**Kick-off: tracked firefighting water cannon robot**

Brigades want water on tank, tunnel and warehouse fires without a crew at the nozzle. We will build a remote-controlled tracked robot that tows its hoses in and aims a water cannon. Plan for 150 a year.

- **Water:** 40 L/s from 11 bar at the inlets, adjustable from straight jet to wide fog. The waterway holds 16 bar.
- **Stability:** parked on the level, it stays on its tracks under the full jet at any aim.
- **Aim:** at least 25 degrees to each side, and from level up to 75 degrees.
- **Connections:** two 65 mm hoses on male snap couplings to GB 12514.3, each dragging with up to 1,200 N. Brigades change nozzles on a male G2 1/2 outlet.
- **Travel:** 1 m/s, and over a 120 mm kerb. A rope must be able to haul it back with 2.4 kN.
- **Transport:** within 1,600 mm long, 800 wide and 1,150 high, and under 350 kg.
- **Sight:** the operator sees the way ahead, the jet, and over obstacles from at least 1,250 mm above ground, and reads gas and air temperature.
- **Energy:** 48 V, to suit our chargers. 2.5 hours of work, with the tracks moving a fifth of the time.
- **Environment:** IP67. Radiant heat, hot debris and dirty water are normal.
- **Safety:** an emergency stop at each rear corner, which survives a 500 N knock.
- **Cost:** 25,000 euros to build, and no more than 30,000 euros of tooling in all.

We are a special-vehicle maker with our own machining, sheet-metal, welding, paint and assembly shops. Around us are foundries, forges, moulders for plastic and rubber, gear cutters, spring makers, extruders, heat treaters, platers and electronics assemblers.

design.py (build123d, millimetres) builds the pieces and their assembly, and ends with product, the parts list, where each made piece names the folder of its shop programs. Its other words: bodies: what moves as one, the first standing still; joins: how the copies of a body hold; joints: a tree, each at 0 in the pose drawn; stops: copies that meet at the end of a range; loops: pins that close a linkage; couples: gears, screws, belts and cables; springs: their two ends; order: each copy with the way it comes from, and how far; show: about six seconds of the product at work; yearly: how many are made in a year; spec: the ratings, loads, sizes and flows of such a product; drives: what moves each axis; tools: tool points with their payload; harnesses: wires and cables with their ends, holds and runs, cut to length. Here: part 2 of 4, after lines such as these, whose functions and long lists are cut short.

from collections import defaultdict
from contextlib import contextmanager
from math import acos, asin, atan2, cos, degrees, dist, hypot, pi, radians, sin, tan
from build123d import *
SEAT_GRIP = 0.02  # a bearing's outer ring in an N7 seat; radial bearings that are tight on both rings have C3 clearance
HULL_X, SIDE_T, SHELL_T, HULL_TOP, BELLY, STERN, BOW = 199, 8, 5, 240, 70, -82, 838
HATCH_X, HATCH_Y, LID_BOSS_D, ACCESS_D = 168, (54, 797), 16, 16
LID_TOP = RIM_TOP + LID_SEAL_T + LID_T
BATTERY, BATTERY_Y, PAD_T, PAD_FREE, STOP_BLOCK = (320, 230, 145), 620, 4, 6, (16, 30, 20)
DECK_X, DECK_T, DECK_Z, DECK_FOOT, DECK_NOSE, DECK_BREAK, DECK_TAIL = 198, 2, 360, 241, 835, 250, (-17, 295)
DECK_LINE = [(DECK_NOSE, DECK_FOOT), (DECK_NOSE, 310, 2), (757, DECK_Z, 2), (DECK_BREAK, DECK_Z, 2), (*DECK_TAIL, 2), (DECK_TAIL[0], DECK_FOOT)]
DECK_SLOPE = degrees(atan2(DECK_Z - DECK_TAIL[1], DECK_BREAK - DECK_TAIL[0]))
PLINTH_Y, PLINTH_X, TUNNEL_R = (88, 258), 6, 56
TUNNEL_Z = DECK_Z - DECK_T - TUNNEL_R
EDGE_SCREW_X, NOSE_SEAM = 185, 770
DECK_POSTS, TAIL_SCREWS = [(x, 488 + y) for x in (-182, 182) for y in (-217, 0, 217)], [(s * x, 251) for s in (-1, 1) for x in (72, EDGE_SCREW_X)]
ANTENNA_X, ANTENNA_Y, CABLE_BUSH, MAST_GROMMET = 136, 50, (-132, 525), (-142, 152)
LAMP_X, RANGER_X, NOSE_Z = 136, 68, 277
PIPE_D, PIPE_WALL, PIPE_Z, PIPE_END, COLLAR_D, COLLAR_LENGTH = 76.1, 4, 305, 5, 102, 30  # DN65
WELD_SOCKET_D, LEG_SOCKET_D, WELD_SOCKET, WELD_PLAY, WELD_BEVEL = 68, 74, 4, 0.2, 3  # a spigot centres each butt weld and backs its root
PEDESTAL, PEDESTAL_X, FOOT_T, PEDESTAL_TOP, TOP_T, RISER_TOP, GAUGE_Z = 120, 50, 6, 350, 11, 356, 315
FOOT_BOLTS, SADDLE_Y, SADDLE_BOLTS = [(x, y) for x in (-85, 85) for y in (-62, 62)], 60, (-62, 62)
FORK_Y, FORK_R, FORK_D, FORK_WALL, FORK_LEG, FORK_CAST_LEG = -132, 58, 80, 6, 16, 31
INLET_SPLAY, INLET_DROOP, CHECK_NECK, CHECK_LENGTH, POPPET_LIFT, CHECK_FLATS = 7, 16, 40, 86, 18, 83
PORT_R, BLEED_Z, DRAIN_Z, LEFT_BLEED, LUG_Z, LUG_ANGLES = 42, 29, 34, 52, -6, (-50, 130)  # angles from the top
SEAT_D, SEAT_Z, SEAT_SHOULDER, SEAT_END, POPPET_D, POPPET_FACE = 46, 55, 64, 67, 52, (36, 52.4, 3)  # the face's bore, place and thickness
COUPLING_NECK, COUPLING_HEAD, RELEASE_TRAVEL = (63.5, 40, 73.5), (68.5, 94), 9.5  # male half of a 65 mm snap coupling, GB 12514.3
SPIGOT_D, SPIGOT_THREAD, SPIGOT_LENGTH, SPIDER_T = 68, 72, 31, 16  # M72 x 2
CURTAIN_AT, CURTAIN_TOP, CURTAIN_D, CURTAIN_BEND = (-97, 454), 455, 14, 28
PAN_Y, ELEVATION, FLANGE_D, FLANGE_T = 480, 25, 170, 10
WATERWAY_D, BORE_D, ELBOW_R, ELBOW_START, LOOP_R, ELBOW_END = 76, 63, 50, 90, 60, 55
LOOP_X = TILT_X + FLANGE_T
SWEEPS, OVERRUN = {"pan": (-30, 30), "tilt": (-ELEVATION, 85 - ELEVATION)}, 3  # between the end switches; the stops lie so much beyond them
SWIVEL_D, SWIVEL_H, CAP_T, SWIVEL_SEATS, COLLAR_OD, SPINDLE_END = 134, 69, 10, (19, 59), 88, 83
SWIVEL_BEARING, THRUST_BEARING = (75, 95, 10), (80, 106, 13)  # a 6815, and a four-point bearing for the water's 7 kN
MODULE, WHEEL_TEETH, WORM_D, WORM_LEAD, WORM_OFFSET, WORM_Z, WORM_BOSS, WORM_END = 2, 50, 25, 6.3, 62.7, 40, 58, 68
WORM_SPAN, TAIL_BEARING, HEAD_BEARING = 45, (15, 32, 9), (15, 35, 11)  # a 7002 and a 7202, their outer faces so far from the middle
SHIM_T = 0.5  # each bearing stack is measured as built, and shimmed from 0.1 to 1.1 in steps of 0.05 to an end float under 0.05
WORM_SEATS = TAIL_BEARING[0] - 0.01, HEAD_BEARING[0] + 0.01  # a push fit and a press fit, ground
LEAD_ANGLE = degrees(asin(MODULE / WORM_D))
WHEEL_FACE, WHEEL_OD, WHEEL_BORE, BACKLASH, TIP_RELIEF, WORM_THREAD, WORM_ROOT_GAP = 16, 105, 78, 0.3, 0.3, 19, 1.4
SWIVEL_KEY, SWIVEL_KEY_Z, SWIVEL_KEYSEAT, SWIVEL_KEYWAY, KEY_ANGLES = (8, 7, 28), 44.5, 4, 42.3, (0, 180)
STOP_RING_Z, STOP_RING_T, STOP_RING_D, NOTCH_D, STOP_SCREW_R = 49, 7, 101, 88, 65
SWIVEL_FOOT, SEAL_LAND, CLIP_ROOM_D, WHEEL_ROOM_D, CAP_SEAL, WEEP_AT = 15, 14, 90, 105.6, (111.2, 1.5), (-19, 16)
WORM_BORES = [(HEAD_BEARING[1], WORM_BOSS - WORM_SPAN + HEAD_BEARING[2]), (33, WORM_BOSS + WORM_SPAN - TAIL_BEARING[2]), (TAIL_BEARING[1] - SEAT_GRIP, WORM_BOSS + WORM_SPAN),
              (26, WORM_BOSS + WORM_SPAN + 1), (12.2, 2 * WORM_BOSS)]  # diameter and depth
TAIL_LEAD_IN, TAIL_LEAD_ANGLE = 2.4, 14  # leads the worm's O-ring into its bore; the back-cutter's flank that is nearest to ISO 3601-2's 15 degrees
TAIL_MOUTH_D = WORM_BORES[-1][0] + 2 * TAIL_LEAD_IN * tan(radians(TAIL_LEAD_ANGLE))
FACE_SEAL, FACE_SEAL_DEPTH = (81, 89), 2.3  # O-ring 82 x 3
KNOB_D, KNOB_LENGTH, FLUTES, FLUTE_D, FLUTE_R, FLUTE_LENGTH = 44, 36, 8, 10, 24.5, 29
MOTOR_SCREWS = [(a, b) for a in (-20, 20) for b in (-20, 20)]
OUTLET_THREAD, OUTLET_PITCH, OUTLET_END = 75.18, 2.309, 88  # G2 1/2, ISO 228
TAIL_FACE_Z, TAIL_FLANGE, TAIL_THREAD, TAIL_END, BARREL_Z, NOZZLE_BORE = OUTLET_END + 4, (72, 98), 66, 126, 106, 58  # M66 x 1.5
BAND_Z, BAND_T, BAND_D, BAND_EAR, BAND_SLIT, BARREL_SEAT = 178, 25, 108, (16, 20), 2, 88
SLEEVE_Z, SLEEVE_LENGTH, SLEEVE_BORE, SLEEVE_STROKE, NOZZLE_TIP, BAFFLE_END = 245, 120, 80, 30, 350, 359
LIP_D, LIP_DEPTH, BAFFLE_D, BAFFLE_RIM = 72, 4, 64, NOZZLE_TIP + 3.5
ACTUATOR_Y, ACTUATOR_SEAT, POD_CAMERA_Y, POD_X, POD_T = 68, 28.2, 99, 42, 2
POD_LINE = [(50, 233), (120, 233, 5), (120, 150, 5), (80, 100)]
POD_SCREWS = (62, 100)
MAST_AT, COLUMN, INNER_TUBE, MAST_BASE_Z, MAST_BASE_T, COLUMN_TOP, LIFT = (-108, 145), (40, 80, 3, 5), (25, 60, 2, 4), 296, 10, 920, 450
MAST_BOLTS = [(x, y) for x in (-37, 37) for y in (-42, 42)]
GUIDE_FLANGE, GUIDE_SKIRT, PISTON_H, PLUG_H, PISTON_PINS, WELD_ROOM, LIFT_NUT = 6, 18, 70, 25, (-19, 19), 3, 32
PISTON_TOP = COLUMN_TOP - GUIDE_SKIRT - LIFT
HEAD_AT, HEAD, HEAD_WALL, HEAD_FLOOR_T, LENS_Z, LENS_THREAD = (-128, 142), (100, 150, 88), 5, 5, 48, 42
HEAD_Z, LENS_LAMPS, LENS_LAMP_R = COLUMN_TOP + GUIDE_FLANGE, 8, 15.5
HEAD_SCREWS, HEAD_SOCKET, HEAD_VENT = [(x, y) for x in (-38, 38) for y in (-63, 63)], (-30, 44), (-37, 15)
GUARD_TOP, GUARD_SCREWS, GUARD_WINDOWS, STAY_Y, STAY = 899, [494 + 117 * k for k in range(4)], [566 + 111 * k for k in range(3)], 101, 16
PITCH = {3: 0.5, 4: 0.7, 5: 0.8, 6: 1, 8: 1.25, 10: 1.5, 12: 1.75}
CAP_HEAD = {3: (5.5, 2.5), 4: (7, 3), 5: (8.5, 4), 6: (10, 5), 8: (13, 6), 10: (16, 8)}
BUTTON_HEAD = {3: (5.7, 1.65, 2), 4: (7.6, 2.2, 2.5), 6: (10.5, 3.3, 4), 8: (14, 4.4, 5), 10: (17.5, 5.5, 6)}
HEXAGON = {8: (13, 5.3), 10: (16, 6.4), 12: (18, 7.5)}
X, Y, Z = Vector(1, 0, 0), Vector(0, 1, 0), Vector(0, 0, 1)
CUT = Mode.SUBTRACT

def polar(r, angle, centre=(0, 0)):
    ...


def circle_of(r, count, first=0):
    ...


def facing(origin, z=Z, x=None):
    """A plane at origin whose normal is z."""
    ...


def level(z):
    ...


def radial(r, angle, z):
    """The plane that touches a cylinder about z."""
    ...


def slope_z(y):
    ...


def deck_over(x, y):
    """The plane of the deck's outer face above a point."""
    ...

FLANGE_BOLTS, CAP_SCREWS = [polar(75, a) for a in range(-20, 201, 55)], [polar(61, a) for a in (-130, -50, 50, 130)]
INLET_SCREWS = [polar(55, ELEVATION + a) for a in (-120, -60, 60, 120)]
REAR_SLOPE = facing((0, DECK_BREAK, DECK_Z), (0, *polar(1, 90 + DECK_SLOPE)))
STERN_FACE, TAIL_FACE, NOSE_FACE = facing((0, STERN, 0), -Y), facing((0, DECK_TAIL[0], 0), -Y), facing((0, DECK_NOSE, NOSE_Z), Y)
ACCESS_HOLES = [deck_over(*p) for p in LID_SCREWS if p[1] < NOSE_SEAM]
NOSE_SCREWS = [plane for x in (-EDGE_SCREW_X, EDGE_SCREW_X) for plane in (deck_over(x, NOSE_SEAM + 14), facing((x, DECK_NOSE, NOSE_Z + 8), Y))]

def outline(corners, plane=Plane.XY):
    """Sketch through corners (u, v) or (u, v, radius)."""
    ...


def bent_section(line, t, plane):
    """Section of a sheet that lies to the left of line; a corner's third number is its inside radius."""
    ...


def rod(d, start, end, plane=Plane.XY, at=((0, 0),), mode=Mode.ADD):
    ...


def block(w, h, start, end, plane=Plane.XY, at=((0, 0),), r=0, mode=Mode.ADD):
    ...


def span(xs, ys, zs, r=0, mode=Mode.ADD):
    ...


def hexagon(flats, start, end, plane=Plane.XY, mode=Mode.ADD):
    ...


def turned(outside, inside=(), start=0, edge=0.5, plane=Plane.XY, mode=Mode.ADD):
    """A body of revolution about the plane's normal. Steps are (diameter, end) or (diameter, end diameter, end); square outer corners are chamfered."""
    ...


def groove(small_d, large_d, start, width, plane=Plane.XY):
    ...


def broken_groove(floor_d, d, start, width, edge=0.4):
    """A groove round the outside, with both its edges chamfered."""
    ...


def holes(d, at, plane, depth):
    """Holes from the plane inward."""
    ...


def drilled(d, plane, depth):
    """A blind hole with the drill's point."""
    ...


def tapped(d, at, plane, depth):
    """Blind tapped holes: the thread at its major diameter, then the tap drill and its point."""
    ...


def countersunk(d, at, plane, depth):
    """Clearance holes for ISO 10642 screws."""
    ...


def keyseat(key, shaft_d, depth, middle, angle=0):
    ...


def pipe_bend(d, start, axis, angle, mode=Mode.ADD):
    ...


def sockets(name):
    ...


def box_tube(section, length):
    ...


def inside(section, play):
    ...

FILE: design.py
def make_lid_gland():
    with BuildPart() as p:
        turned([(25, 0), (28, 20), (28, 23, 24)], start=-8, edge=0)
        hexagon(30, 0, 5)
        hexagon(30, 9, 18)
        holes(15, [(0, 0)], level(24), 32)
    return p.part


# ---------------------------------------------------------------- deck

def tunnel_notch():
    """Clears the rear slope and the rear face for the pipe tunnel."""
    slope = radians(DECK_SLOPE)
    middle = (TUNNEL_Z - DECK_Z + DECK_T * cos(slope)) / sin(slope)
    with BuildSketch(REAR_SLOPE.offset(1)) as sketch:
        with Locations((0, middle)):
            Ellipse(TUNNEL_R + 0.1, TUNNEL_R / sin(slope))
            Rectangle(200, 300, align=(Align.CENTER, Align.MIN), mode=Mode.INTERSECT)
            Rectangle(2 * TUNNEL_R + 0.2, 80, align=(Align.CENTER, Align.MAX))
    extrude(sketch.sketch, -70, mode=CUT)


def antenna_hole(side):
    holes(16, [(0, 0)], facing((side * ANTENNA_X, ANTENNA_Y, slope_z(ANTENNA_Y)), REAR_SLOPE.z_dir), DECK_T)


def screw_holes():
    for plane in ACCESS_HOLES:
        holes(ACCESS_D, [(0, 0)], plane, DECK_T)
    holes(7, TAIL_SCREWS, TAIL_FACE, DECK_T)


def make_access_plug():
    with BuildPart() as p:
        turned([(ACCESS_D - 1, ACCESS_D + 1, -DECK_T), (ACCESS_D, 0), (ACCESS_D + 3, ACCESS_D, 0.8)], start=-DECK_T - 3, edge=0)
    return p.part


def nose_seam(gap=0):
    return tuple(deck_over(0, NOSE_SEAM + gap).origin)[1:]


def make_nose_panel():
    """Comes off with its lamps and sensors"""
    with BuildPart() as p:
        extrude(bent_section([*DECK_LINE[:2], nose_seam(0.6)], DECK_T, Plane.YZ), DECK_X - DECK_T - 0.5, both=True)
        holes(20.5, [(x, 0) for x in (-LAMP_X, -RANGER_X, 0, RANGER_X, LAMP_X)], NOSE_FACE, DECK_T)
        for plane in NOSE_SCREWS:
            holes(7, [(0, 0)], plane, DECK_T)
    return p.part


def make_nose_lug():
    with BuildPart() as p:
        block(2 * (DECK_X - DECK_T - EDGE_SCREW_X), 20, -10, 0)
        holes(6, [(0, 0)], level(0), 10)
    return p.part


def make_deck_top():
    top = level(DECK_Z)
    with BuildPart() as p:
        extrude(bent_section([nose_seam(), *DECK_LINE[2:]], DECK_T, Plane.YZ), DECK_X - DECK_T, both=True)
        span((-DECK_X, PLINTH_X), (-30, PLINTH_Y[1]), (DECK_FOOT, DECK_Z), mode=CUT)
        tunnel_notch()
        antenna_hole(1)
        screw_holes()
        holes(FLANGE_D + 3, [(0, PAN_Y)], top, DECK_T)
        holes(CURTAIN_D + 3, [CURTAIN_AT], top, DECK_T)
        holes(42.4, [CABLE_BUSH], top, DECK_T)
        holes(7, DECK_POSTS, top, DECK_T)
    return p.part


def make_deck_apron():
    # the deck is six blanks welded and dressed flush
    with BuildPart() as p:
        extrude(bent_section([(PLINTH_Y[0] + 3, slope_z(PLINTH_Y[0] + 3)), *DECK_LINE[-2:]], DECK_T, Plane.YZ.offset(DECK_T - DECK_X)), DECK_X - 20)
        tunnel_notch()
        antenna_hole(-1)
        screw_holes()
    return p.part


def make_mast_plinth():
    back, front = PLINTH_Y
    with BuildPart() as p:
        extrude(bent_section([(front, DECK_Z), (back, DECK_Z, 2), (back, slope_z(back + DECK_T))], DECK_T, Plane.YZ.offset(DECK_T - DECK_X)), DECK_X - DECK_T + PLINTH_X)
        span((-24, PLINTH_X), (back, back + 5), (TUNNEL_Z, DECK_Z), mode=CUT)
        holes(2 * TUNNEL_R + 0.2, [(0, TUNNEL_Z)], facing((0, back, 0), -Y), DECK_T)
        block(COLUMN[0] + 3, COLUMN[1] + 3, DECK_Z - DECK_T, DECK_Z, at=[MAST_AT], r=6, mode=CUT)
        holes(16, [MAST_GROMMET], level(DECK_Z), DECK_T)
    return p.part


def make_pipe_tunnel():
    with BuildPart() as p:
        with BuildSketch(facing((0, PLINTH_Y[1], TUNNEL_Z), -Y)):
            for r, mode in ((TUNNEL_R, Mode.ADD), (TUNNEL_R - DECK_T, CUT)):
                with Locations((0, -TUNNEL_R)):
                    SlotCenterToCenter(2 * TUNNEL_R, 2 * r, 90, mode=mode)
            with Locations((0, -20)):
                Rectangle(200, 200, align=(Align.CENTER, Align.MAX), mode=CUT)
        extrude(amount=PLINTH_Y[1] - DECK_TAIL[0])
    return p.part


def skirt(line):
    with BuildPart() as p:
        extrude(outline([(*c[:2], c[2] + DECK_T) if len(c) > 2 else c for c in line]), DECK_T)
    return p.part


def make_right_skirt():
    return skirt(DECK_LINE)


def make_left_skirt():
    return skirt([*DECK_LINE[:3], (PLINTH_Y[0], DECK_Z, 2), (PLINTH_Y[0], slope_z(PLINTH_Y[0])), *DECK_LINE[-2:]])


def lid_post(d, top):
    with BuildPart() as p:
        rod(d, 0, top - LID_TOP)
        tapped(6, [(0, 0)], level(top - LID_TOP), 13)
    return p.part


def make_deck_post():
    return lid_post(16, DECK_Z - DECK_T)


def make_antenna_boss():
    with BuildPart() as p:
        turned([(22, 10)], [(12, 10)], -5, 0)
        split(bisect_by=facing((0, 0, 0), REAR_SLOPE.z_dir))
    return p.part


def make_antenna_base():
    with BuildPart() as p:
        turned([(9, -7), (12, 0), (15, 6), (8, 14)], start=-14, edge=0)
        sockets("Antenna base")
    return p.part


def make_antenna():
    with BuildPart() as p:
        turned([(11, 62), (13, 72), (4, 165), (10, 195), (4, 400), (10, 435), (3.5, 620)], [(8, 16), (0, 620)], 6, 0)
    return p.part


def make_cable_bush():
    with BuildPart() as p:
        turned([(42, 0), (52, 3), (46, 13)], [(36, 13)], -5, 1)
        groove(35, 38, 2, 4)  # for the insert's bead
    return p.part


def make_bush_insert():
    with BuildPart() as p:
        turned([(36, 2), (38, 6), (36, 11)], [(14, 4), (14, 30, 11)], -3, 0)
    return p.part


def make_grommet():
    with BuildPart() as p:
        turned([(21, -DECK_T), (16, 0), (21, 2)], [(12, 2)], -DECK_T - 2)
    return p.part


def make_tie_mount():
    with BuildPart() as p:
        block(19, 19, 0, 1.5, r=2)
        block(9, 6, 1.5, 4.6)
        block(5, 6, 1.5, 3.3, mode=CUT)
    return p.part


def nose_unit(name, steps):
    """A bought lamp or sensor with an M20 x 1.5 stem."""
    with BuildPart() as p:
        turned([(20, 0), *steps], start=-22)
        holes(steps[-1][-2] - 8, [(0, 0)], level(steps[-1][-1]), 1.5)
        sockets(name)
    return p.part


def make_lamp():
    return nose_unit("Lamp", [(44, 54, 8), (54, 24)])


def make_ranger():
    return nose_unit("Ranger", [(26, 6)])


def make_front_camera():
    return nose_unit("Front camera", [(44, 26)])


# ---------------------------------------------------------------- waterway

def make_pedestal():
    """One of the two webs that carry the monitor's flange; no water touches them. The curtain pipe passes the notch."""
    half, foot, y = PEDESTAL / 2, LID_TOP + FOOT_T, CURTAIN_AT[1] - PAN_Y
    with BuildPart() as p:
        extrude(outline([(-half, foot), (half, foot), (half, PEDESTAL_TOP), (y + 10, PEDESTAL_TOP), (y + 10, PIPE_Z - 10, 9), (y - 10, PIPE_Z - 10, 9),
                         (y - 10, PEDESTAL_TOP), (-half, PEDESTAL_TOP)]), FOOT_T / 2, both=True)
    return p.part


def make_pedestal_foot():
    with BuildPart() as p:
        block(200, 154, 0, FOOT_T, r=14)
        holes(12, FOOT_BOLTS, level(FOOT_T), FOOT_T)
    return p.part


def make_pedestal_top():
    """A slip-on flange: its pressure seam lies in the bore, and it is faced after welding."""
    with BuildPart() as p:
        turned([(FLANGE_D, TOP_T)], [(PIPE_D + WELD_PLAY, TOP_T)], edge=0)
        holes(8, FLANGE_BOLTS, level(TOP_T), TOP_T)
    return p.part


FEED_LENGTH = PAN_Y - PIPE_END + WELD_SOCKET


def mitred_pipe(length, port_d, port):
    """Drawn along z from the corner, with its longest side toward x."""
    with BuildPart() as p:
        turned([(PIPE_D, length)], [(PIPE_D - 2 * PIPE_WALL, length)], -PIPE_D, 0)
        split(bisect_by=facing((0, 0, 0), X + Z))
        holes(port_d, [(0, 0)], port, 2 * PIPE_WALL)
    return p.part


def make_feed_pipe():
    return mitred_pipe(FEED_LENGTH, CURTAIN_D, radial(PIPE_D / 2, -90, PAN_Y - CURTAIN_AT[1]))


def make_riser():
    return mitred_pipe(RISER_TOP - PIPE_Z, 22, radial(PIPE_D / 2, 0, GAUGE_Z - PIPE_Z))


def make_gauge_boss():
    with BuildPart() as p:
        turned([(21.9, 0)], [(12, 0)], -16)  # M12 x 1.5
    return p.part


def make_pressure_transmitter():
    with BuildPart() as p:
        turned([(12, 0), (19, 45)], start=-12)
        hexagon(22, 0, 9)
        sockets("Pressure transmitter")
    return p.part


def make_inlet_collar():
    end = COLLAR_LENGTH + WELD_SOCKET - 0.5
    with BuildPart() as p:
        turned([(COLLAR_D, COLLAR_LENGTH - 3), (COLLAR_D, 92, COLLAR_LENGTH), (WELD_SOCKET_D - WELD_PLAY, end)],
               [(PIPE_D + WELD_PLAY, WELD_SOCKET), (68, BORE_D, COLLAR_LENGTH - 8), (BORE_D, end)])
    return p.part


def make_collar_foot():
    """Stands a millimetre over the stern, and meets it when the hoses bear down."""
    with BuildPart() as p:
        span((-32, 32), (HULL_TOP + 1 - PIPE_Z, -30), (-3, 3))
        holes(COLLAR_D, [(0, 0)], level(3), 6)
    return p.part


def make_pipe_saddle():
    half = [(74, 0), (74, 10, 3), (50, 10, 4), (42, 26)]
    with BuildPart() as p:
        extrude(outline(half + [(-c[0], *c[1:]) for c in half[::-1]]), 10, both=True)
        holes(PIPE_D, [(0, PIPE_Z - LID_TOP)], level(10), 20)
        holes(10, [(x, 0) for x in SADDLE_BOLTS], facing((0, 10, 0), Y), 10)
    return p.part


def inlet_face(side):
    """The face of one leg of the inlet fork, in the fork's own frame."""
    reach, drop = polar(1, INLET_DROOP)
    back, out = polar(reach, INLET_SPLAY)
    return facing((side * FORK_R, -FORK_LEG, 0), (side * out, -back, -drop))


FORK_TRUNK = PIPE_END - COLLAR_LENGTH - FORK_Y


def fork_body(wall, leg, trunk, mode=Mode.ADD):
    """A half ring with two legs and a trunk, so much inside the fork's skin."""
    d = FORK_D - 2 * wall
    pipe_bend(d, facing((FORK_R, 0, 0), Y, -X), Axis.Z, 180, mode)
    for side in (-1, 1):
        rod(d, -leg, 0, facing((side * FORK_R, 0, 0), Y, -X * side), mode=mode)
    rod(d - 4, FORK_R - 2, trunk, facing((0, 0, 0), Y, X + Z), mode=mode)


def fork_skin(trunk):
    with BuildPart() as p:
        fork_body(0, FORK_CAST_LEG, trunk)
        fillet(p.edges().filter_by(GeomType.BSPLINE), 8)
    return p.part


def make_inlet_fork():
    with BuildPart() as p:
        add(fork_skin(FORK_TRUNK))
        fork_body(FORK_WALL, FORK_CAST_LEG, FORK_TRUNK, CUT)
        for side in (-1, 1):
            rod(100, 0, 40, inlet_face(side), mode=CUT)
            holes(LEG_SOCKET_D, [(0, 0)], inlet_face(side), WELD_SOCKET)
        holes(WELD_SOCKET_D, [(0, 0)], facing((0, FORK_TRUNK, 0), Y), WELD_SOCKET)
    return p.part


def socket_steps(mouth):
    """Bore, relief and M72 x 2 thread that take a spigot."""
    return [(SPIGOT_D, mouth - 21), (SPIGOT_THREAD + 1, mouth - 17), (SPIGOT_THREAD, mouth)]


def spigot_steps(shoulder):
    return [(SPIGOT_D - 0.1, shoulder - 17), (SPIGOT_THREAD, shoulder - 4), (SPIGOT_D + 1, shoulder)]


def spigot_groove(shoulder):
    groove(64.8, SPIGOT_D, shoulder - SPIGOT_LENGTH + 3.6, 2.8)


DRAIN_PORT = radial(PORT_R, 180, DRAIN_Z)


def check_housing(bleed_angle):
    """x points up. The coupling screws into its G2 1/2 thread, ISO 228."""
    with BuildPart() as p:
        turned([(LEG_SOCKET_D - WELD_PLAY, -CHECK_NECK), (76, 82, WELD_BEVEL - CHECK_NECK), (82, -14), (89, 4), (80, 16), (88, 44), (77, 60), (82, CHECK_LENGTH)],
               [(68, 62, -30), (62, 6), (SPIGOT_D, SEAT_SHOULDER), (76, SEAT_SHOULDER + 5), (OUTLET_THREAD, CHECK_LENGTH)], 0.5 - WELD_SOCKET - CHECK_NECK)
        for d, port in ((8, radial(PORT_R, bleed_angle, BLEED_Z)), (12, DRAIN_PORT)):
            holes(d, [(0, 0)], port, 10)
            block(20, 30, 0, 3, port, mode=CUT)
    return p.part


def make_check_housing():
    with BuildPart() as p:
        add(check_housing(0))
        for angle in range(0, 360, 60):
            block(20, 40, 0, 4, radial(CHECK_FLATS / 2, angle, -5), mode=CUT)
    return p.part


def make_left_check_housing():
    with BuildPart() as p:
        add(check_housing(LEFT_BLEED))
        for angle in LUG_ANGLES:
            drilled(10, radial(PORT_R + 3, angle, LUG_Z), 3)
    return p.part


def make_inlet_lug():
    with BuildPart() as p:
        turned([(9.9, 9)], edge=1)
    return p.part


def make_drain_valve():
    """Water pressure shuts it; without, it opens and empties the waterway."""
    with BuildPart() as p:
        turned([(12, 0), (13, 14)], start=-7)
        hexagon(17, 0, 6)
        holes(6, [(0, 0)], level(14), 8)
    return p.part


def make_valve_seat():
    with BuildPart() as p:
        turned([(SPIGOT_D - 0.1, SEAT_SHOULDER), (72, SEAT_END)], [(SEAT_D, SEAT_Z + 3), (SEAT_D, 55, SEAT_END)], SEAT_Z)
        spigot_groove(SEAT_Z + SPIGOT_LENGTH)
    return p.part


def make_hose_coupling():
    """The claws of the hose's half ride up the nose and snap in behind the head."""
    (neck_d, neck, head), (head_d, end) = COUPLING_NECK, COUPLING_HEAD
    with BuildPart() as p:
        turned([(OUTLET_THREAD, 0), (80, 14), (74, neck), (neck_d, head), (head_d, end - 5), (head_d, head_d - 4, end)], [(55, end)], SEAT_END + 4 - CHECK_LENGTH)
        for z in (22, 32):
            groove(69, 75, z, 3)
        for angle in (90, 270):
            block(12, 40, 0, 4, radial(37.5, angle, 9), mode=CUT)
    return p.part


def make_release_ring():
    """Pushed toward the hose, it lifts the claws."""
    neck_d, neck, head = COUPLING_NECK
    with BuildPart() as p:
        turned([(78, neck + RELEASE_TRAVEL + 4), (COUPLING_HEAD[0], head)], [(neck_d + 0.4, head)], neck + RELEASE_TRAVEL)
    return p.part


def make_spider():
    with BuildPart() as p:
        turned([(SPIGOT_D + 0.08, SPIDER_T)], [(10.1, SPIDER_T)])
        with BuildSketch() as windows:
            Circle(31)
            Circle(10, mode=CUT)
            with PolarLocations(20, 3):
                Rectangle(30, 3, mode=CUT)
            fillet(windows.vertices(), 3.5)
        extrude(amount=SPIDER_T, mode=CUT)
    return p.part


def make_poppet():
    bore, z, t = POPPET_FACE
    with BuildPart() as p:
        turned([(9.9, 6 + SPIDER_T + POPPET_LIFT), (14, 48), (POPPET_D, z), (bore, z + t), (41, z + t + 1.5), (41, 24, z + t + 6)], start=6)
    return p.part


def make_poppet_face():
    return ring(POPPET_FACE[0], POPPET_D, POPPET_FACE[2])


def make_poppet_spring():
    return ring(16, 18, 26)  # drawn as the room that its coils take


def make_curtain_pipe():
    run, rise = -CURTAIN_AT[0] - 34, CURTAIN_TOP - PIPE_Z
    with BuildPart() as p:
        with BuildLine() as path:
            FilletPolyline((run, 0, 0), (0, 0, 0), (0, 0, rise), radius=CURTAIN_BEND)
        with BuildSketch(Plane.YZ.offset(run)):
            Circle(CURTAIN_D / 2)
            Circle(CURTAIN_D / 2 - 2.5, mode=CUT)
        sweep(path=path.line)
    return p.part


def make_curtain_valve():
    with BuildPart() as p:
        block(26, 26, -12, 28, r=4)
        turned([(18, 34)], start=28)
        turned([(12, 22), (16, 10, 28)], start=13, plane=facing((0, 0, 10), Y))
        rod(CURTAIN_D, -12, 0, mode=CUT)
        sockets("Curtain valve")
    return p.part


# ---------------------------------------------------------------- pan and tilt swivels

def face_seal_groove(plane):
    groove(*FACE_SEAL, -FACE_SEAL_DEPTH, FACE_SEAL_DEPTH, plane)


def make_base_flange():
    with BuildPart() as p:
        turned([(FLANGE_D, 0)], [(BORE_D, 0)], -FLANGE_T, 0)
        holes(9, FLANGE_BOLTS, level(0), FLANGE_T)
        under = facing((0, 0, -FLANGE_T), -Z)
        countersunk(8, [(x, -y) for x, y in INLET_SCREWS], under, FLANGE_T)
        face_seal_groove(under)
    return p.part


def swivel_outline():
    with BuildSketch() as sketch:
        Circle(SWIVEL_D / 2)
        with Locations((0, -WORM_OFFSET + 5)):
            RectangleRounded(2 * WORM_BOSS, 62, 1)
        fillet([v for v in sketch.vertices() if abs(hypot(v.X, v.Y) - SWIVEL_D / 2) < 0.01 and v.Y < -1], 10.5)
    return sketch.sketch


MOTOR_FACE, GREASE_PORT = facing((WORM_BOSS, -WORM_OFFSET, WORM_Z), X), radial(WORM_OFFSET + 26, -90, WORM_Z)
STOP_PORT = radial(STOP_SCREW_R, 90, STOP_RING_Z + 4)

def make_swivel_housing():
    """What passes the water seal leaves by the weep hole, short of the sealed bearing."""
    bore, seat, width = SWIVEL_BEARING
    with BuildPart() as p:
        rod(SWIVEL_D, 0, SWIVEL_FOOT)
        extrude(Pos(0, 0, SWIVEL_FOOT) * swivel_outline(), SWIVEL_H - SWIVEL_FOOT)
        turned([(bore, SEAL_LAND - 1), (bore, bore + 2, SEAL_LAND), (CLIP_ROOM_D, SWIVEL_SEATS[0] - SHIM_T), (seat - SEAT_GRIP, SWIVEL_SEATS[0] + width),
                (WHEEL_ROOM_D, SWIVEL_SEATS[1] - 1), (THRUST_BEARING[1] - SEAT_GRIP, SWIVEL_H - CAP_SEAL[1]), (CAP_SEAL[0], SWIVEL_H)], edge=0, mode=CUT)
        for d, depth in WORM_BORES:
            holes(d, [(0, 0)], MOTOR_FACE, depth)
        turned([(WORM_BORES[0][0], WORM_BORES[0][0] + 2, 0)], (), -1, 0, MOTOR_FACE, CUT)
        turned([(WORM_BORES[-1][0], TAIL_MOUTH_D, 0)], (), -TAIL_LEAD_IN, 0, MOTOR_FACE.offset(-WORM_BORES[-2][1]), CUT)
        tapped(4, MOTOR_SCREWS, MOTOR_FACE, 9)
        tapped(6, CAP_SCREWS, level(SWIVEL_H), 12)
        holes(6, [(0, 0)], GREASE_PORT, 12)
        holes(8, [(0, 0)], STOP_PORT, 15)
        rod(16, 0, 3, STOP_PORT, mode=CUT)
        rod(3, -SWIVEL_D / 2, 0, Plane.XZ, [WEEP_AT], CUT)
        under = facing((0, 0, 0), -Z)
        tapped(8, [(x, -y) for x, y in INLET_SCREWS], under, 17)
        face_seal_groove(under)
    return p.part


def make_swivel_cap():
    """The four-point bearing's outer ring centres it."""
    top, ring_top = SWIVEL_H + CAP_T, SWIVEL_SEATS[1] + THRUST_BEARING[2]
    with BuildPart() as p:
        turned([(SWIVEL_D, top)], [(THRUST_BEARING[1] + 0.05, ring_top), (98, ring_top + 1), (COLLAR_OD + 0.3, top)], SWIVEL_H)
        holes(6.6, CAP_SCREWS, level(top), CAP_T)
    return p.part


def tooth_gap():
    """An involute gap on x, swept round the worm's axis at its lead angle."""
    pitch_r = MODULE * WHEEL_TEETH / 2 / cos(radians(LEAD_ANGLE))
    pressure = atan2(tan(radians(20)), cos(radians(LEAD_ANGLE)))
    involute = lambda a: tan(a) - a
    half = lambda r: degrees(pi / 2 / WHEEL_TEETH + BACKLASH / 2 / pitch_r - involute(pressure) + involute(acos(pitch_r * cos(pressure) / r)))
    reliefs = {pitch_r - 1.25 * MODULE: 0, pitch_r: 0, WHEEL_OD / 2 + 0.5: TIP_RELIEF}
    flanks = [[polar(r, side * (half(r) + degrees(relief / r))) for r, relief in reliefs.items()] for side in (-1, 1)]
    normal = Plane.XY.rotated((-LEAD_ANGLE, 0, 0))
    with BuildPart() as p:
        with BuildSketch(normal):
            with BuildLine():
                for flank in flanks:
                    ThreePointArc(*flank)
                for k in (0, -1):
                    Line(flanks[0][k], flanks[1][k])
            make_face()
        revolve(axis=Axis((WORM_OFFSET, 0, 0), normal.y_dir))
    return p.part.rotate(Axis((WORM_OFFSET, 0, 0), normal.y_dir), 180)


def spindle_keyways(start, end):
    block(2 * SWIVEL_KEYWAY, SWIVEL_KEY[0], start, end, mode=CUT)


def make_worm_wheel():
    """Drawn about the worm's plane. Its throat wraps the worm, so that they touch along lines."""
    low, high = SWIVEL_SEATS[0] + SWIVEL_BEARING[2] - WORM_Z, STOP_RING_Z - WORM_Z
    gap, half = tooth_gap(), WHEEL_FACE / 2
    with BuildPart() as p:
        turned([(83, low + 1), (90, -half), (WHEEL_OD - 5, WHEEL_OD, -half / 2), (WHEEL_OD, half / 2), (WHEEL_OD, WHEEL_OD - 5, half), (90, high)], [(WHEEL_BORE, high)], low, 0)
        Torus(WORM_OFFSET, WORM_D / 2 - MODULE, mode=CUT)
        with PolarLocations(0, WHEEL_TEETH, -90):
            add(gap, mode=CUT)
        spindle_keyways(low, high)
    return p.part


def stop_notch(first, last):
    """Room for the M8 stop screw from one angle to another."""
    far = 2 * STOP_RING_D
    ends = [[polar(4, angle + turn, polar(r, angle)) for r in (10, far)] for angle, turn in ((first, -90), (last, 90))]
    with BuildSketch() as sketch:
        add(outline(ends[0] + ends[1][::-1]))
        Circle(NOTCH_D / 2, mode=CUT)
        fillet(sketch.vertices().sort_by_distance((0, 0, 0))[:2], 2.5)
    return sketch.sketch


def make_stop_ring():
    """One notch ends the pan. Turned by half a turn on the two keys, the other ends the tilt."""
    rim = STOP_RING_Z + STOP_RING_T
    with BuildPart() as p:
        turned([(STOP_RING_D, rim), (NOTCH_D - 2, SWIVEL_SEATS[1])], [(WHEEL_BORE, SWIVEL_SEATS[1])], STOP_RING_Z)
        for middle, (low, high) in zip((90, 270), SWEEPS.values()):
            extrude(Pos(0, 0, STOP_RING_Z) * stop_notch(middle + low - OVERRUN, middle + high + OVERRUN), STOP_RING_T, mode=CUT)
        spindle_keyways(STOP_RING_Z, SWIVEL_SEATS[1])
    return p.part


def make_grease_nipple():
    with BuildPart() as p:
        turned([(6, 0), (4.5, 5), (4.5, 6.5, 6.5), (6.5, 4, 9)], start=-5, edge=0)
        hexagon(7, 0, 3)
    return p.part


def worm_blank(tail, stock=0):
    (push, press), lead_in = (d + stock for d in WORM_SEATS), 0.5 + stock / 2
    with BuildPart() as p:
        turned([(12, -WORM_SPAN), (push - 2 * lead_in, push, lead_in - WORM_SPAN), (push, TAIL_BEARING[2] - WORM_SPAN), (19, -WORM_THREAD), (WORM_D + 2 * MODULE, WORM_THREAD),
                (19, WORM_SPAN - HEAD_BEARING[2]), (press, WORM_SPAN - lead_in), (press, press - 2 * lead_in, WORM_SPAN), (12, WORM_END)], start=-tail)
        groove(9.8, 13, -51, 2)
    return p.part


def worm(tail):
    root, tip = WORM_D / 2 - 1.25 * MODULE, WORM_D / 2 + MODULE
    mouth = WORM_ROOT_GAP / 2 + (tip + 0.5 - root) * tan(radians(20))
    with BuildPart() as turn:
        with BuildLine() as path:
            Helix(WORM_LEAD, WORM_LEAD, WORM_D / 2)
        sweep(outline([(root, -WORM_ROOT_GAP / 2), (tip + 0.5, -mouth), (tip + 0.5, mouth), (root, WORM_ROOT_GAP / 2)], Plane.XZ), path.line, is_frenet=True)
    with BuildPart() as p:
        add(worm_blank(tail))
        for k in range(-4, 4):
            add(Pos(0, 0, k * WORM_LEAD) * turn.part, mode=CUT)
        span((5, 7), (-6, 6), (50, WORM_END), mode=CUT)
        if tail > WORM_BOSS:
            span((5, 7), (-6, 6), (-tail, -60), mode=CUT)
    return p.part


def make_pan_worm():
    return worm(80)


def make_tilt_worm():
    return worm(WORM_BOSS - 1)


def make_hand_knob():
    with BuildPart() as p:
        turned([(KNOB_D, KNOB_LENGTH)], [(12.1, KNOB_LENGTH)], edge=1)
        rod(FLUTE_D, 0, FLUTE_LENGTH, at=circle_of(FLUTE_R, FLUTES, 180 / FLUTES), mode=CUT)
        holes(6, [(0, 0)], facing((22, 0, 22), X), 18)
    return p.part


def make_swivel_motor():
    pilot = WORM_BOSS - WORM_SPAN - SHIM_T
    with BuildPart() as p:
        turned([(HEAD_BEARING[1] - 0.05, 0), (48, 58), (46, 62), (48, 124), (48, 38, 132)], start=-pilot, edge=0)
        groove(31.8, 35, -6.4, 2.8)
        turned([(27, -8), (20.1, 20)], start=-pilot, edge=0, mode=CUT)
        block(50, 50, 0, 5, r=4)
        holes(20.1, [(0, 0)], level(5), 5)
        holes(4.5, MOTOR_SCREWS, level(5), 5)
        span((-45, -20), (-9, 9), (40, 57), 4)
        sockets("Swivel motor")
    return p.part


def make_swivel_motor_output():
    with BuildPart() as p:
        turned([(20, 19.9)], [(12.04, WORM_END - WORM_BOSS + 0.1), (0, 19.9)], -4, 0)
        span((5.02, 7), (-5, 5), (-4, 14))
    return p.part


ELBOW_OUT = facing((0, 0, ELBOW_START + ELBOW_R), X, -Z)


def elbow_body(d, start, end, mode=Mode.ADD):
    """Up the spindle, round the bend, and out along x."""
    rod(d, start, ELBOW_START, mode=mode)
    pipe_bend(d, level(ELBOW_START), Axis((ELBOW_R, 0, ELBOW_START), Y), 90, mode)
    rod(d, ELBOW_R, end, ELBOW_OUT, mode=mode)


def spindle():
    """It steps up from seat to seat, so that each ring passes freely until it reaches its own."""
    (low, high), bore = SWIVEL_SEATS, SWIVEL_BEARING[0]
    shoulder = high + THRUST_BEARING[2]
    turned([(bore - 0.3, SEAL_LAND), (bore - 0.3, bore + 0.01, SEAL_LAND + 1), (bore + 0.01, low + SWIVEL_BEARING[2] + 0.5), (WHEEL_BORE - 0.05, high + 0.5), (THRUST_BEARING[0] + 0.01, shoulder),
            (COLLAR_OD, SPINDLE_END - 3), (COLLAR_OD, WATERWAY_D, SPINDLE_END)], start=1, edge=0.3)
    groove(70, 76, 5, 4)
    groove(72, 76, low - 2.65, 2.65)  # DIN 471
    groove(COLLAR_OD - 3, COLLAR_OD + 1, shoulder + 2.6, 2.8)
    for angle in KEY_ANGLES:
        keyseat(SWIVEL_KEY, WHEEL_BORE, SWIVEL_KEYSEAT, SWIVEL_KEY_Z, angle)


def weld_bevel(plane):
    """Bevels a tube that ends in the plane."""
    turned([(WATERWAY_D + 2, 0)], [(WATERWAY_D, WATERWAY_D - 2 * WELD_BEVEL, 0)], -WELD_BEVEL, 0, plane, CUT)


def make_swivel_elbow():
    with BuildPart() as p:
        spindle()
        elbow_body(WATERWAY_D, SPINDLE_END, ELBOW_END)
        elbow_body(BORE_D, 0, ELBOW_END, CUT)
        holes(WELD_SOCKET_D, [(0, 0)], ELBOW_OUT.offset(ELBOW_END), WELD_SOCKET)
        weld_bevel(ELBOW_OUT.offset(ELBOW_END))
    return p.part


def make_outlet_nipple():
    with BuildPart() as p:
        turned([(WELD_SOCKET_D - WELD_PLAY, ELBOW_END), (WATERWAY_D - 2 * WELD_BEVEL, WATERWAY_D, ELBOW_END + WELD_BEVEL), (WATERWAY_D, OUTLET_END - 24), (71.5, OUTLET_END - 20),
                (OUTLET_THREAD, OUTLET_END - 1.5), (OUTLET_THREAD, OUTLET_THREAD - 3, OUTLET_END)], [(BORE_D, OUTLET_END)], ELBOW_END - WELD_SOCKET + 0.5)
    return p.part


def make_conduit_eye():
    with BuildPart() as p:
        add(ring(17, 22, 12))
        span((0, 12), (-3, 3), (0, 12), mode=CUT)  # the leads go in sideways
    return p.part


def make_eye_grommet():
    with BuildPart() as p:
        turned([(19, 0), (17, 12), (19, 13.5)], [(14, 13.5)], -1.5)
    return p.part


def loop_body(d, inlet, outlet, mode=Mode.ADD):
    """The return bend about its own centre: both legs point to -x."""
    pipe_bend(d, facing((0, -LOOP_R, 0), X, Z), Axis.Z, 180, mode)
    for end, y in ((inlet, -LOOP_R), (outlet, LOOP_R)):
        if end:
            rod(d, end, 0, facing((0, y, 0), X, Z), mode=mode)


LOOP_ENDS = (ELBOW_END - LOOP_X, 0)
LOOP_FACES = [facing((end, y, 0), -X, Z) for end, y in zip(LOOP_ENDS, (-LOOP_R, LOOP_R))]


def make_return_bend():
    with BuildPart() as p:
        loop_body(WATERWAY_D, *LOOP_ENDS)
        loop_body(BORE_D, *LOOP_ENDS, CUT)
        weld_bevel(LOOP_FACES[0])
        for face in LOOP_FACES:
            turned([(WELD_SOCKET_D - WELD_PLAY, WELD_SOCKET - 0.5)], [(BORE_D, WELD_SOCKET - 0.5)], edge=0, plane=face)
    return p.part


def make_tilt_flange():
    with BuildPart() as p:
        turned([(SWIVEL_D, 0)], [(WELD_SOCKET_D, WELD_SOCKET - FLANGE_T), (BORE_D, 0)], -FLANGE_T, 0)
        holes(9, INLET_SCREWS, level(0), FLANGE_T)
    return p.part


# ---------------------------------------------------------------- nozzle

BAND_END = BAND_Z + BAND_T
SPIDER_Z = BAND_END - SPIGOT_LENGTH - SPIDER_T - 0.3  # the body clamps the band before it meets the straightener


NUT_HOLES = [radial(44, angle, TAIL_FLANGE[1]) for angle in range(45, 360, 90)]


def make_swivel_nut():
    """Draws the nozzle onto the outlet without turning it, and clamps it with the pod downward. The holes take a hook spanner."""
    with BuildPart() as p:
        turned([(88, BARREL_Z - 1)], [(OUTLET_THREAD, OUTLET_END - 2), (77, TAIL_FACE_Z + 1), (TAIL_FLANGE[0] + 0.4, TAIL_FLANGE[1]), (TAIL_THREAD + 0.3, BARREL_Z - 1)], OUTLET_END - 19)
        for plane in NUT_HOLES:
            drilled(6, plane, 3.5)
    return p.part


def make_barrel_tail():
    with BuildPart() as p:
        turned([TAIL_FLANGE, (TAIL_THREAD, TAIL_END - 4), (TAIL_THREAD - 2.5, TAIL_END)], [(BORE_D, NOZZLE_BORE, TAIL_FLANGE[1]), (NOZZLE_BORE, TAIL_END)], TAIL_FACE_Z, 0.3)
    return p.part


def make_barrel():
    with BuildPart() as p:
        turned([(88, 128), (88, 98, 134), (98, BAND_Z), (BARREL_SEAT - 0.1, BAND_END - 0.5)],
               [(TAIL_THREAD, TAIL_END - 4), (TAIL_THREAD + 1, TAIL_END), (NOZZLE_BORE, TAIL_END + 4), (NOZZLE_BORE, BORE_D, SPIDER_Z),
                *socket_steps(BAND_END)[:2], (SPIGOT_THREAD, BAND_END - 0.5)], BARREL_Z)
        for z in (146, 162):
            broken_groove(94, 98, z, 3)
    return p.part


def make_outlet_gasket():
    return ring(BORE_D - 1, 74, 5)


NOZZLE_SEALS = (288, 326)


def make_nozzle_body():
    with BuildPart() as p:
        turned([*spigot_steps(BAND_END), (94, BAND_END + 5), (76, SLEEVE_Z - 6), (90, SLEEVE_Z), (SLEEVE_BORE - 0.1, NOZZLE_TIP)],
               [(NOZZLE_BORE, NOZZLE_TIP - LIP_DEPTH), (NOZZLE_BORE, LIP_D, NOZZLE_TIP)], BAND_END - SPIGOT_LENGTH)
        spigot_groove(BAND_END)
        for z in NOZZLE_SEALS:
            groove(74.7, SLEEVE_BORE, z - 2, 4)  # sliding seals: squeezed 12 %, and packed with silicone grease
    return p.part


def make_baffle_stem():
    with BuildPart() as p:
        turned([(10, SPIDER_Z + SPIDER_T), (14, NOZZLE_TIP - 12), (7.8, NOZZLE_TIP - 9), (10, BAFFLE_END)], start=SPIDER_Z - 15)
    return p.part


BAFFLE_PINS, BAFFLE_PIN_DEPTH = circle_of(16, 2), 5


def make_baffle():
    """The gap narrows to 1,040 mm2 at the lip, which passes 40 L/s at 0.8 MPa in a cone of 120 degrees. The sleeve leaves 1,810 mm2 round the rim."""
    with BuildPart() as p:
        turned([(18, 32, NOZZLE_TIP - 0.5), (32, BAFFLE_D, BAFFLE_RIM), (BAFFLE_D, BAFFLE_END - 0.5), (BAFFLE_D, BAFFLE_D - 1, BAFFLE_END)], [(10, BAFFLE_END)], NOZZLE_TIP - 12, 0)
        for at in BAFFLE_PINS:
            drilled(5, facing((*at, BAFFLE_END)), BAFFLE_PIN_DEPTH)  # for a pin spanner
    return p.part


PROBE_AT = radial(66, 150, SLEEVE_LENGTH - 19)


def sleeve_casting(bore):
    end = SLEEVE_LENGTH
    with BuildPart() as p:
        turned([(92, 16), (92, 108, end - 26), (126, 132, end - 22), (132, end - 12), (126, end)], [(bore, end - 14), (SLEEVE_BORE + 1, 121, end - 2), (121, end)], edge=0)
        for angle in range(15, 360, 30):
            upright = facing((0, 0, 0), polar(1, angle - 90), polar(1, angle))
            extrude(outline([(44, 14), (51, 20, 4), (62, end - 25), (44, end - 25)], upright), 6, both=True)
        for angle in range(0, 360, 20):
            upright = facing((0, 0, 0), polar(1, angle - 90), polar(1, angle))
            extrude(outline([(50, end - 12), (61, end - 12), (61, end - 1), (50, end - 1)], upright), 2.5, both=True)  # fog teeth
        extrude(outline([(-11, 43), (11, 43), (11, ACTUATOR_Y + 10, 9), (-11, ACTUATOR_Y + 10, 9)]), 8)
    return p.part


def make_pattern_sleeve():
    with BuildPart() as p:
        add(sleeve_casting(SLEEVE_BORE))
        turned([(SLEEVE_BORE + 2, SLEEVE_BORE - 2, 2)], edge=0, mode=CUT)
        holes(6.6, [(0, ACTUATOR_Y)], level(8), 8)
        tapped(6, [(0, 0)], PROBE_AT, 8)
    return p.part


def make_heat_probe():
    with BuildPart() as p:
        rod(6, -6, 0)
        hexagon(10, 0, 5)
        sockets("Heat probe")
    return p.part


def band_outline():
    with BuildSketch() as sketch:
        Circle(BAND_D / 2)
        with Locations((0, 57.5)):
            RectangleRounded(2 * POD_X, 115, 5)
        with Locations((-BAND_D / 2, 0)):
            RectangleRounded(2 * BAND_EAR[0], BAND_EAR[1], 2)
        fillet([v for v in sketch.vertices() if abs(hypot(v.X, v.Y) - BAND_D / 2) < 0.01 and abs(v.Y) > 1], 7.5)
    return sketch.sketch


ACTUATOR_SCREWS = [(-22, ACTUATOR_Y), (22, ACTUATOR_Y)]
PINCH_SCREW = facing((6 - BAND_D / 2 - BAND_EAR[0], -BAND_EAR[1] / 2, BAND_T / 2), -Y)


def make_nozzle_band():
    top = level(BAND_T)
    with BuildPart() as p:
        extrude(band_outline(), BAND_T)
        holes(BARREL_SEAT, [(0, 0)], top, BAND_T)
        holes(ACTUATOR_SEAT, [(0, ACTUATOR_Y)], top, BAND_T)
        holes(20, [(0, POD_CAMERA_Y)], top, BAND_T)
        holes(4, ACTUATOR_SCREWS, top, BAND_T)
        block(BAND_D, BAND_SLIT, 0, BAND_T, at=[(-BAND_D / 2, 0)], mode=CUT)
        holes(4, [(0, 0)], PINCH_SCREW, BAND_EAR[1])
        holes(4.5, [(0, 0)], PINCH_SCREW, BAND_EAR[1] / 2)
        for side in (-1, 1):
            tapped(4, [(y, 0) for y in POD_SCREWS], facing((side * POD_X, 0, BAND_T / 2), X * side), 10)
    return p.part


def make_pod_shell():
    with BuildPart() as p:
        extrude(bent_section(POD_LINE[::-1], POD_T, Plane.YZ), POD_X, both=True)
        holes(14, [(0, ACTUATOR_Y)], level(POD_LINE[0][1]), POD_T)
        holes(14, [(0, POD_CAMERA_Y)], level(POD_LINE[0][1]), POD_T)
    return p.part


def make_pod_cheek():
    with BuildPart() as p:
        extrude(outline([(40, POD_LINE[0][1], 6), *((y, z, r + POD_T) for y, z, r in POD_LINE[1:3]), POD_LINE[3], (40, 120, 8)]), POD_T)
        holes(4.5, [(y, BAND_Z + BAND_T / 2) for y in POD_SCREWS], level(POD_T), POD_T)
    return p.part


def make_sleeve_actuator():
    with BuildPart() as p:
        turned([(28, 226)], [(0, 150), (16.1, 156 + SLEEVE_STROKE), (10.1, 226)], 142, 0)
        sockets("Sleeve actuator")
        block(54, 14, BAND_Z - 4, BAND_Z, r=3)
        rod(16.1, BAND_Z - 4, BAND_Z, mode=CUT)
        holes(4.5, [(x, 0) for x, _ in ACTUATOR_SCREWS], level(BAND_Z), 4)
    return p.part


def make_sleeve_actuator_rod():
    with BuildPart() as p:
        turned([(16, 156), (10, SLEEVE_Z)], [(0, SLEEVE_Z - 12), (6, SLEEVE_Z)], 150, 0)
    return p.part


def make_nozzle_camera():
    with BuildPart() as p:
        turned([(20, 0), (25, 26)], start=-14)
        sockets("Nozzle camera")
    return p.part


# ---------------------------------------------------------------- mast

LIFT_MOTOR_SCREWS = [(-33, 0), (33, 0)]
COLUMN_FOOT = MAST_BASE_Z + MAST_BASE_T


def make_mast_base():
    with BuildPart() as p:
        block(94, 104, 0, MAST_BASE_T, r=8)
        holes(20, [(0, 0)], level(MAST_BASE_T), MAST_BASE_T)
        holes(6.6, MAST_BOLTS, level(MAST_BASE_T), MAST_BASE_T)
        holes(4.5, LIFT_MOTOR_SCREWS, level(MAST_BASE_T), MAST_BASE_T)
    return p.part


def make_mast_spacer():
    return lid_post(14, MAST_BASE_Z)


def make_column():
    length = COLUMN_TOP - COLUMN_FOOT
    with BuildPart() as p:
        box_tube(COLUMN, length)
        holes(3.4, [(0, 0)], facing((0, COLUMN[1] / 2, length - GUIDE_SKIRT / 2), Y), COLUMN[1])
        holes(6, [(0, 0)], facing((0, COLUMN[1] / 2, 9), Y), COLUMN[2])  # drain
    return p.part


def make_inner_tube():
    with BuildPart() as p:
        box_tube(INNER_TUBE, HEAD_Z - PISTON_TOP)
        holes(4, [(y, PLUG_H / 2) for y in PISTON_PINS], Plane.YZ.offset(INNER_TUBE[0] / 2), INNER_TUBE[0])
    return p.part


def make_lift_piston():
    with BuildPart() as p:
        block(*inside(COLUMN, 0.6), -PISTON_H, 0, r=3)
        block(*inside(INNER_TUBE, 0.2), 0, PLUG_H, r=3)
        turned([(16, LIFT_NUT - PISTON_H), (17, PLUG_H)], (), -PISTON_H, 0, mode=CUT)  # Tr16 x 4
        holes(4, [(y, PLUG_H / 2) for y in PISTON_PINS], Plane.YZ.offset(INNER_TUBE[0] / 2), INNER_TUBE[0])
    return p.part


def make_guide_collar():
    w, h = inside(COLUMN, 0.2)
    with BuildPart() as p:
        block(w, h, -GUIDE_SKIRT, 0, r=3)
        block(COLUMN[0] + 2, COLUMN[1] + 2, 0, GUIDE_FLANGE, r=6)
        block(INNER_TUBE[0] + 0.4, INNER_TUBE[1] + 0.4, -GUIDE_SKIRT, GUIDE_FLANGE, r=4, mode=CUT)
        block(INNER_TUBE[0] + 9, INNER_TUBE[1] + 9, GUIDE_FLANGE - WELD_ROOM, GUIDE_FLANGE, r=8, mode=CUT)
        holes(3, [(0, 0)], facing((0, h / 2, -GUIDE_SKIRT / 2), Y), h)
    return p.part


def make_lift_motor():
    with BuildPart() as p:
        block(54, 60, -38, 0, r=10)
        block(76, 14, -8, 0, r=4)
        turned([(36, 125)], start=28, edge=2, plane=facing((8, 0, -20), Y))
        holes(16.1, [(0, 0)], level(0), 30)
        holes(4, LIFT_MOTOR_SCREWS, level(0), 8)
        sockets("Lift motor")
    return p.part


LIFT_SCREW_LENGTH = 580


def make_lift_screw():
    with BuildPart() as p:
        turned([(16, LIFT_SCREW_LENGTH)], start=-29.9, edge=1)
    return p.part


def head_outline(inset=0):
    w, h, c = HEAD[0] / 2 - inset, HEAD[1] / 2 - inset, 9 - 0.6 * inset
    return outline([(w, h - c), (w - c, h), (c - w, h), (-w, h - c), (-w, c - h), (c - w, -h), (w - c, -h), (w, c - h)])


def head_room():
    """The room inside the head, which leaves a screw boss in each corner."""
    w, h = HEAD[0] / 2 - HEAD_WALL, HEAD[1] / 2 - HEAD_WALL
    quarter = [(w, h - 13, 2), (w - 13, h - 13, 6), (w - 13, h, 2)]
    half = quarter + [(-x, y, r) for x, y, r in quarter[::-1]]
    return outline(half + [(-x, -y, r) for x, y, r in half])


def make_head_floor():
    with BuildPart() as p:
        extrude(head_outline(1), HEAD_FLOOR_T)
        holes(4.5, HEAD_SCREWS, level(HEAD_FLOOR_T), HEAD_FLOOR_T)
        holes(16.4, [HEAD_SOCKET], level(HEAD_FLOOR_T), HEAD_FLOOR_T)
        holes(12, [HEAD_VENT], level(HEAD_FLOOR_T), HEAD_FLOOR_T)
    return p.part


def make_head_gasket():
    with BuildPart() as p:
        extrude(head_outline(1), 1.5)
        extrude(head_room(), 1.5, mode=CUT)
        holes(4.5, HEAD_SCREWS, level(1.5), 1.5)
    return p.part


def head_casting():
    w, h, top = HEAD[0] / 2, HEAD[1] / 2, HEAD[2]
    with BuildPart() as p:
        extrude(head_outline(), top)
        for sx in (-1, 1):
            for sy in (-1, 1):
                a, b, c = Vector(sx * w, sy * 4, top), Vector(sx * (w - 24), sy * h, top), Vector(sx * w, sy * h, top - 14)
                split(bisect_by=facing(a, (b - a).cross(c - a) * sx * sy))
        extrude(head_room(), top - 9, mode=CUT)
        fillet(p.edges().filter_by_position(Axis.Z, top - 9.01, top - 8.99).filter_by(Plane.XY), 1.5)
    return p.part


def make_head_housing():
    with BuildPart() as p:
        add(head_casting())
        holes(LENS_THREAD + 0.3, [(0, 0)], facing((0, HEAD[1] / 2, LENS_Z), Y), HEAD[1])
        holes(12, [(0, 0)], level(HEAD[2]), 9)
        tapped(4, HEAD_SCREWS, facing((0, 0, 0), -Z), 12)
        for side in (-1, 1):
            block(116, 52, -1, 0, facing((side * HEAD[0] / 2, 0, 36), X * side), r=6, mode=CUT)
    return p.part


def make_lens_bezel():
    with BuildPart() as p:
        turned([(66, 12), (66, 60, 16)], [(LENS_THREAD, 12), (LENS_THREAD + 1, 48, 16)])  # M42 x 1.5
    return p.part


def make_head_camera():
    with BuildPart() as p:
        block(48, 48, -30, -5, r=8)
        turned([(56, 0), (LENS_THREAD, HEAD_WALL + 12)], start=-5)
        groove(44, 52, -FACE_SEAL_DEPTH, FACE_SEAL_DEPTH)
        holes(20, [(0, 0)], level(HEAD_WALL + 12), 1)
        holes(5, circle_of(LENS_LAMP_R, LENS_LAMPS), level(HEAD_WALL + 12), 1)  # infrared lamps and the light sensor
    return p.part


def make_gas_sensor():
    with BuildPart() as p:
        turned([(12, 0), (16, 3), (12, 8)], start=-9)
    return p.part


def make_sensor_hub():
    with BuildPart() as p:
        block(60, 84, 0, 14, at=[(30, -30)], r=4)
        turned([(16, 0), (28, 10)], start=-18)
        groove(18, 23.4, 0, 1.5)
        sockets("Sensor hub")
    return p.part


def make_head_vent():
    with BuildPart() as p:
        turned([(12, 0), (14, 28)], start=-HEAD_FLOOR_T)
        hexagon(17, 0, 6)
    return p.part


def make_mast_guard():
    back, left = PLINTH_Y[0], Plane.YZ.offset(-DECK_X)
    with BuildPart() as p:
        extrude(bent_section([(-DECK_X, 208), (-DECK_X, back, 2), (-149, back)], DECK_T, level(DECK_Z)), GUARD_TOP - DECK_Z)
        span((-154, -149), (back, back + DECK_T), (866, GUARD_TOP), mode=CUT)
        extrude(outline([(190, DECK_Z), (190, 790), (208, 886), (114, 877), (114, GUARD_TOP), (215, GUARD_TOP), (215, DECK_Z)], left), DECK_T, mode=CUT)
        for z in GUARD_WINDOWS:
            extrude(outline([(181, z - 21, 2), (181, z + 1, 2), (142, z + 21, 2), (142, z - 1, 2)], left), DECK_T, mode=CUT)
        rod(4.5, 0, DECK_T, left, [(STAY_Y, z) for z in GUARD_SCREWS], CUT)
    return p.part


def make_cable_boot():
    with BuildPart() as p:
        turned([(32, 44), (32, 14, 56)], [(16, 15), (5.5, 52), (5.5, 9, 56)], edge=1)
        for z in range(10, 40, 8):
            groove(29, 33, z, 3)
    return p.part


def make_guard_stay():
    with BuildPart() as p:
        block(STAY, STAY, DECK_Z, GUARD_TOP - 4)
        holes(4, [(0, z) for z in GUARD_SCREWS], Plane.YZ.offset(STAY / 2), STAY)
    return p.part


LEG_WIDTH = 38
LEG_X = DECK_T + LEG_WIDTH / 2 - DECK_X


def make_stay_leg():
    """Goes on from the guard's stay under the deck, and straddles a block on the lid."""
    half, slot, foot = LEG_WIDTH / 2, STOP_BLOCK[0] / 2 + 1, LID_TOP + 5
    with BuildPart() as p:
        extrude(outline([(-half, DECK_Z - DECK_T), (-half, foot), (-slot - 2, foot), (-slot, foot + 3), (-slot, foot + 19, 3), (slot, foot + 19, 3), (slot, foot + 3),
                         (slot + 2, foot), (half, foot), (half, foot + 32, 10), (STAY + 4 - half, DECK_Z - DECK_T)]), 7.5, both=True)
    return p.part


# ---------------------------------------------------------------- standard parts

def ring(bore, d, height):
    with BuildPart() as p:
        turned([(d, height)], [(bore, height)], edge=0)
    return p.part


def screw(standard, d, length):
    with BuildPart() as p:
        turned([(d - PITCH[d], d, PITCH[d] / 2 - length), (d, 0)], start=-length, edge=0)
        if standard == "ISO4762":
            turned([(CAP_HEAD[d][0], 0.9 * d), (CAP_HEAD[d][0], CAP_HEAD[d][0] - 0.2 * d, d)], edge=0)
            hexagon(CAP_HEAD[d][1], 0.45 * d, d, mode=CUT)
        elif standard == "ISO7380":
            head, height, key = BUTTON_HEAD[d]
            turned([(head, 0.15 * height), (head, 0.9 * head, 0.45 * height), (0.9 * head, 0.5 * head, height)], edge=0)
            hexagon(key, 0.3 * height, height, mode=CUT)
        elif standard == "ISO10642":
            turned([(d, 2.24 * d, 0)], start=-0.62 * d, edge=0)
            hexagon(BUTTON_HEAD[d][2], -0.44 * d, 0, mode=CUT)
        elif standard == "ISO4017":
            hexagon(HEXAGON[d][0], 0, HEXAGON[d][1])
        else:
            hexagon(d / 2, -0.6 * d, 0, mode=CUT)
    return p.part


def shoulder_screw(length):
    with BuildPart() as p:
        turned([(8, -length), (9.98, 0), (16, 7)], start=-length - 13, edge=0.4)
        hexagon(5, 3, 7, mode=CUT)
    return p.part


def nut(d, flats, height, collar=0):
    with BuildPart() as p:
        hexagon(flats, 0, height)
        if collar:
            rod(flats - 1, height, height + collar)
        rod(d, 0, height + collar, mode=CUT)
    return p.part


def weld_stud(d, length):
    with BuildPart() as p:
        turned([(d + 1.5, 1), (d, length - PITCH[d] / 2), (d, d - PITCH[d], length)], edge=0)
    return p.part


def make_piston_pin():
    with BuildPart() as p:
        turned([(3.7, 4.04, 0.6), (4.04, 23.4), (4.04, 3.7, 24)], [(2.4, 24)], edge=0)
        span((-0.2, 0.2), (0, 3), (0, 24), mode=CUT)
    return p.part


def o_ring(bore, cord):
    with BuildPart() as p:
        Torus((bore + cord) / 2, cord / 2)
    return p.part


def parallel_key(width, height, length):
    with BuildPart() as p:
        with BuildSketch():
            SlotOverall(length, width)
        extrude(amount=height)
    return p.part


def circlip(bore, d, thickness):
    with BuildPart() as p:
        turned([(d, thickness)], [(bore, thickness)], edge=0)
        span((-d, 0), (-4, 4), (0, thickness), mode=CUT)
    return p.part


# ---------------------------------------------------------------- parts list

PIECES = {}


def made(material, finish, *names, **more):
    for name in names:
        PIECES[name] = {"folder": name.lower().replace(" ", "_"), "material": material, "finish": finish, **more}


def bought(what, finish, material, **grams):
    for name, mass in grams.items():
        PIECES[name.replace("_", " ")] = {"bought": what, "finish": finish, "material": material, "grams": mass}


def thread(name, male, d, pitch, start, end, plane=Plane.XY, at=((0, 0),)):
    PIECES[name].setdefault("threads", []).extend(
        {"male": male, "d": d, "pitch": pitch, "from": plane.from_local_coords((*p, start)), "to": plane.from_local_coords((*p, end))} for p in at)


STAINLESS, ALLOY, STEEL = "stainless steel 304", "aluminium 6061-T6", "structural steel S355"
YELLOW, BLACK, ANODISED, BARE, ZINC = "#f5dc14 paint", "#26262b paint", "#2a2a30 anodised aluminium", "stainless steel", "zinc steel"
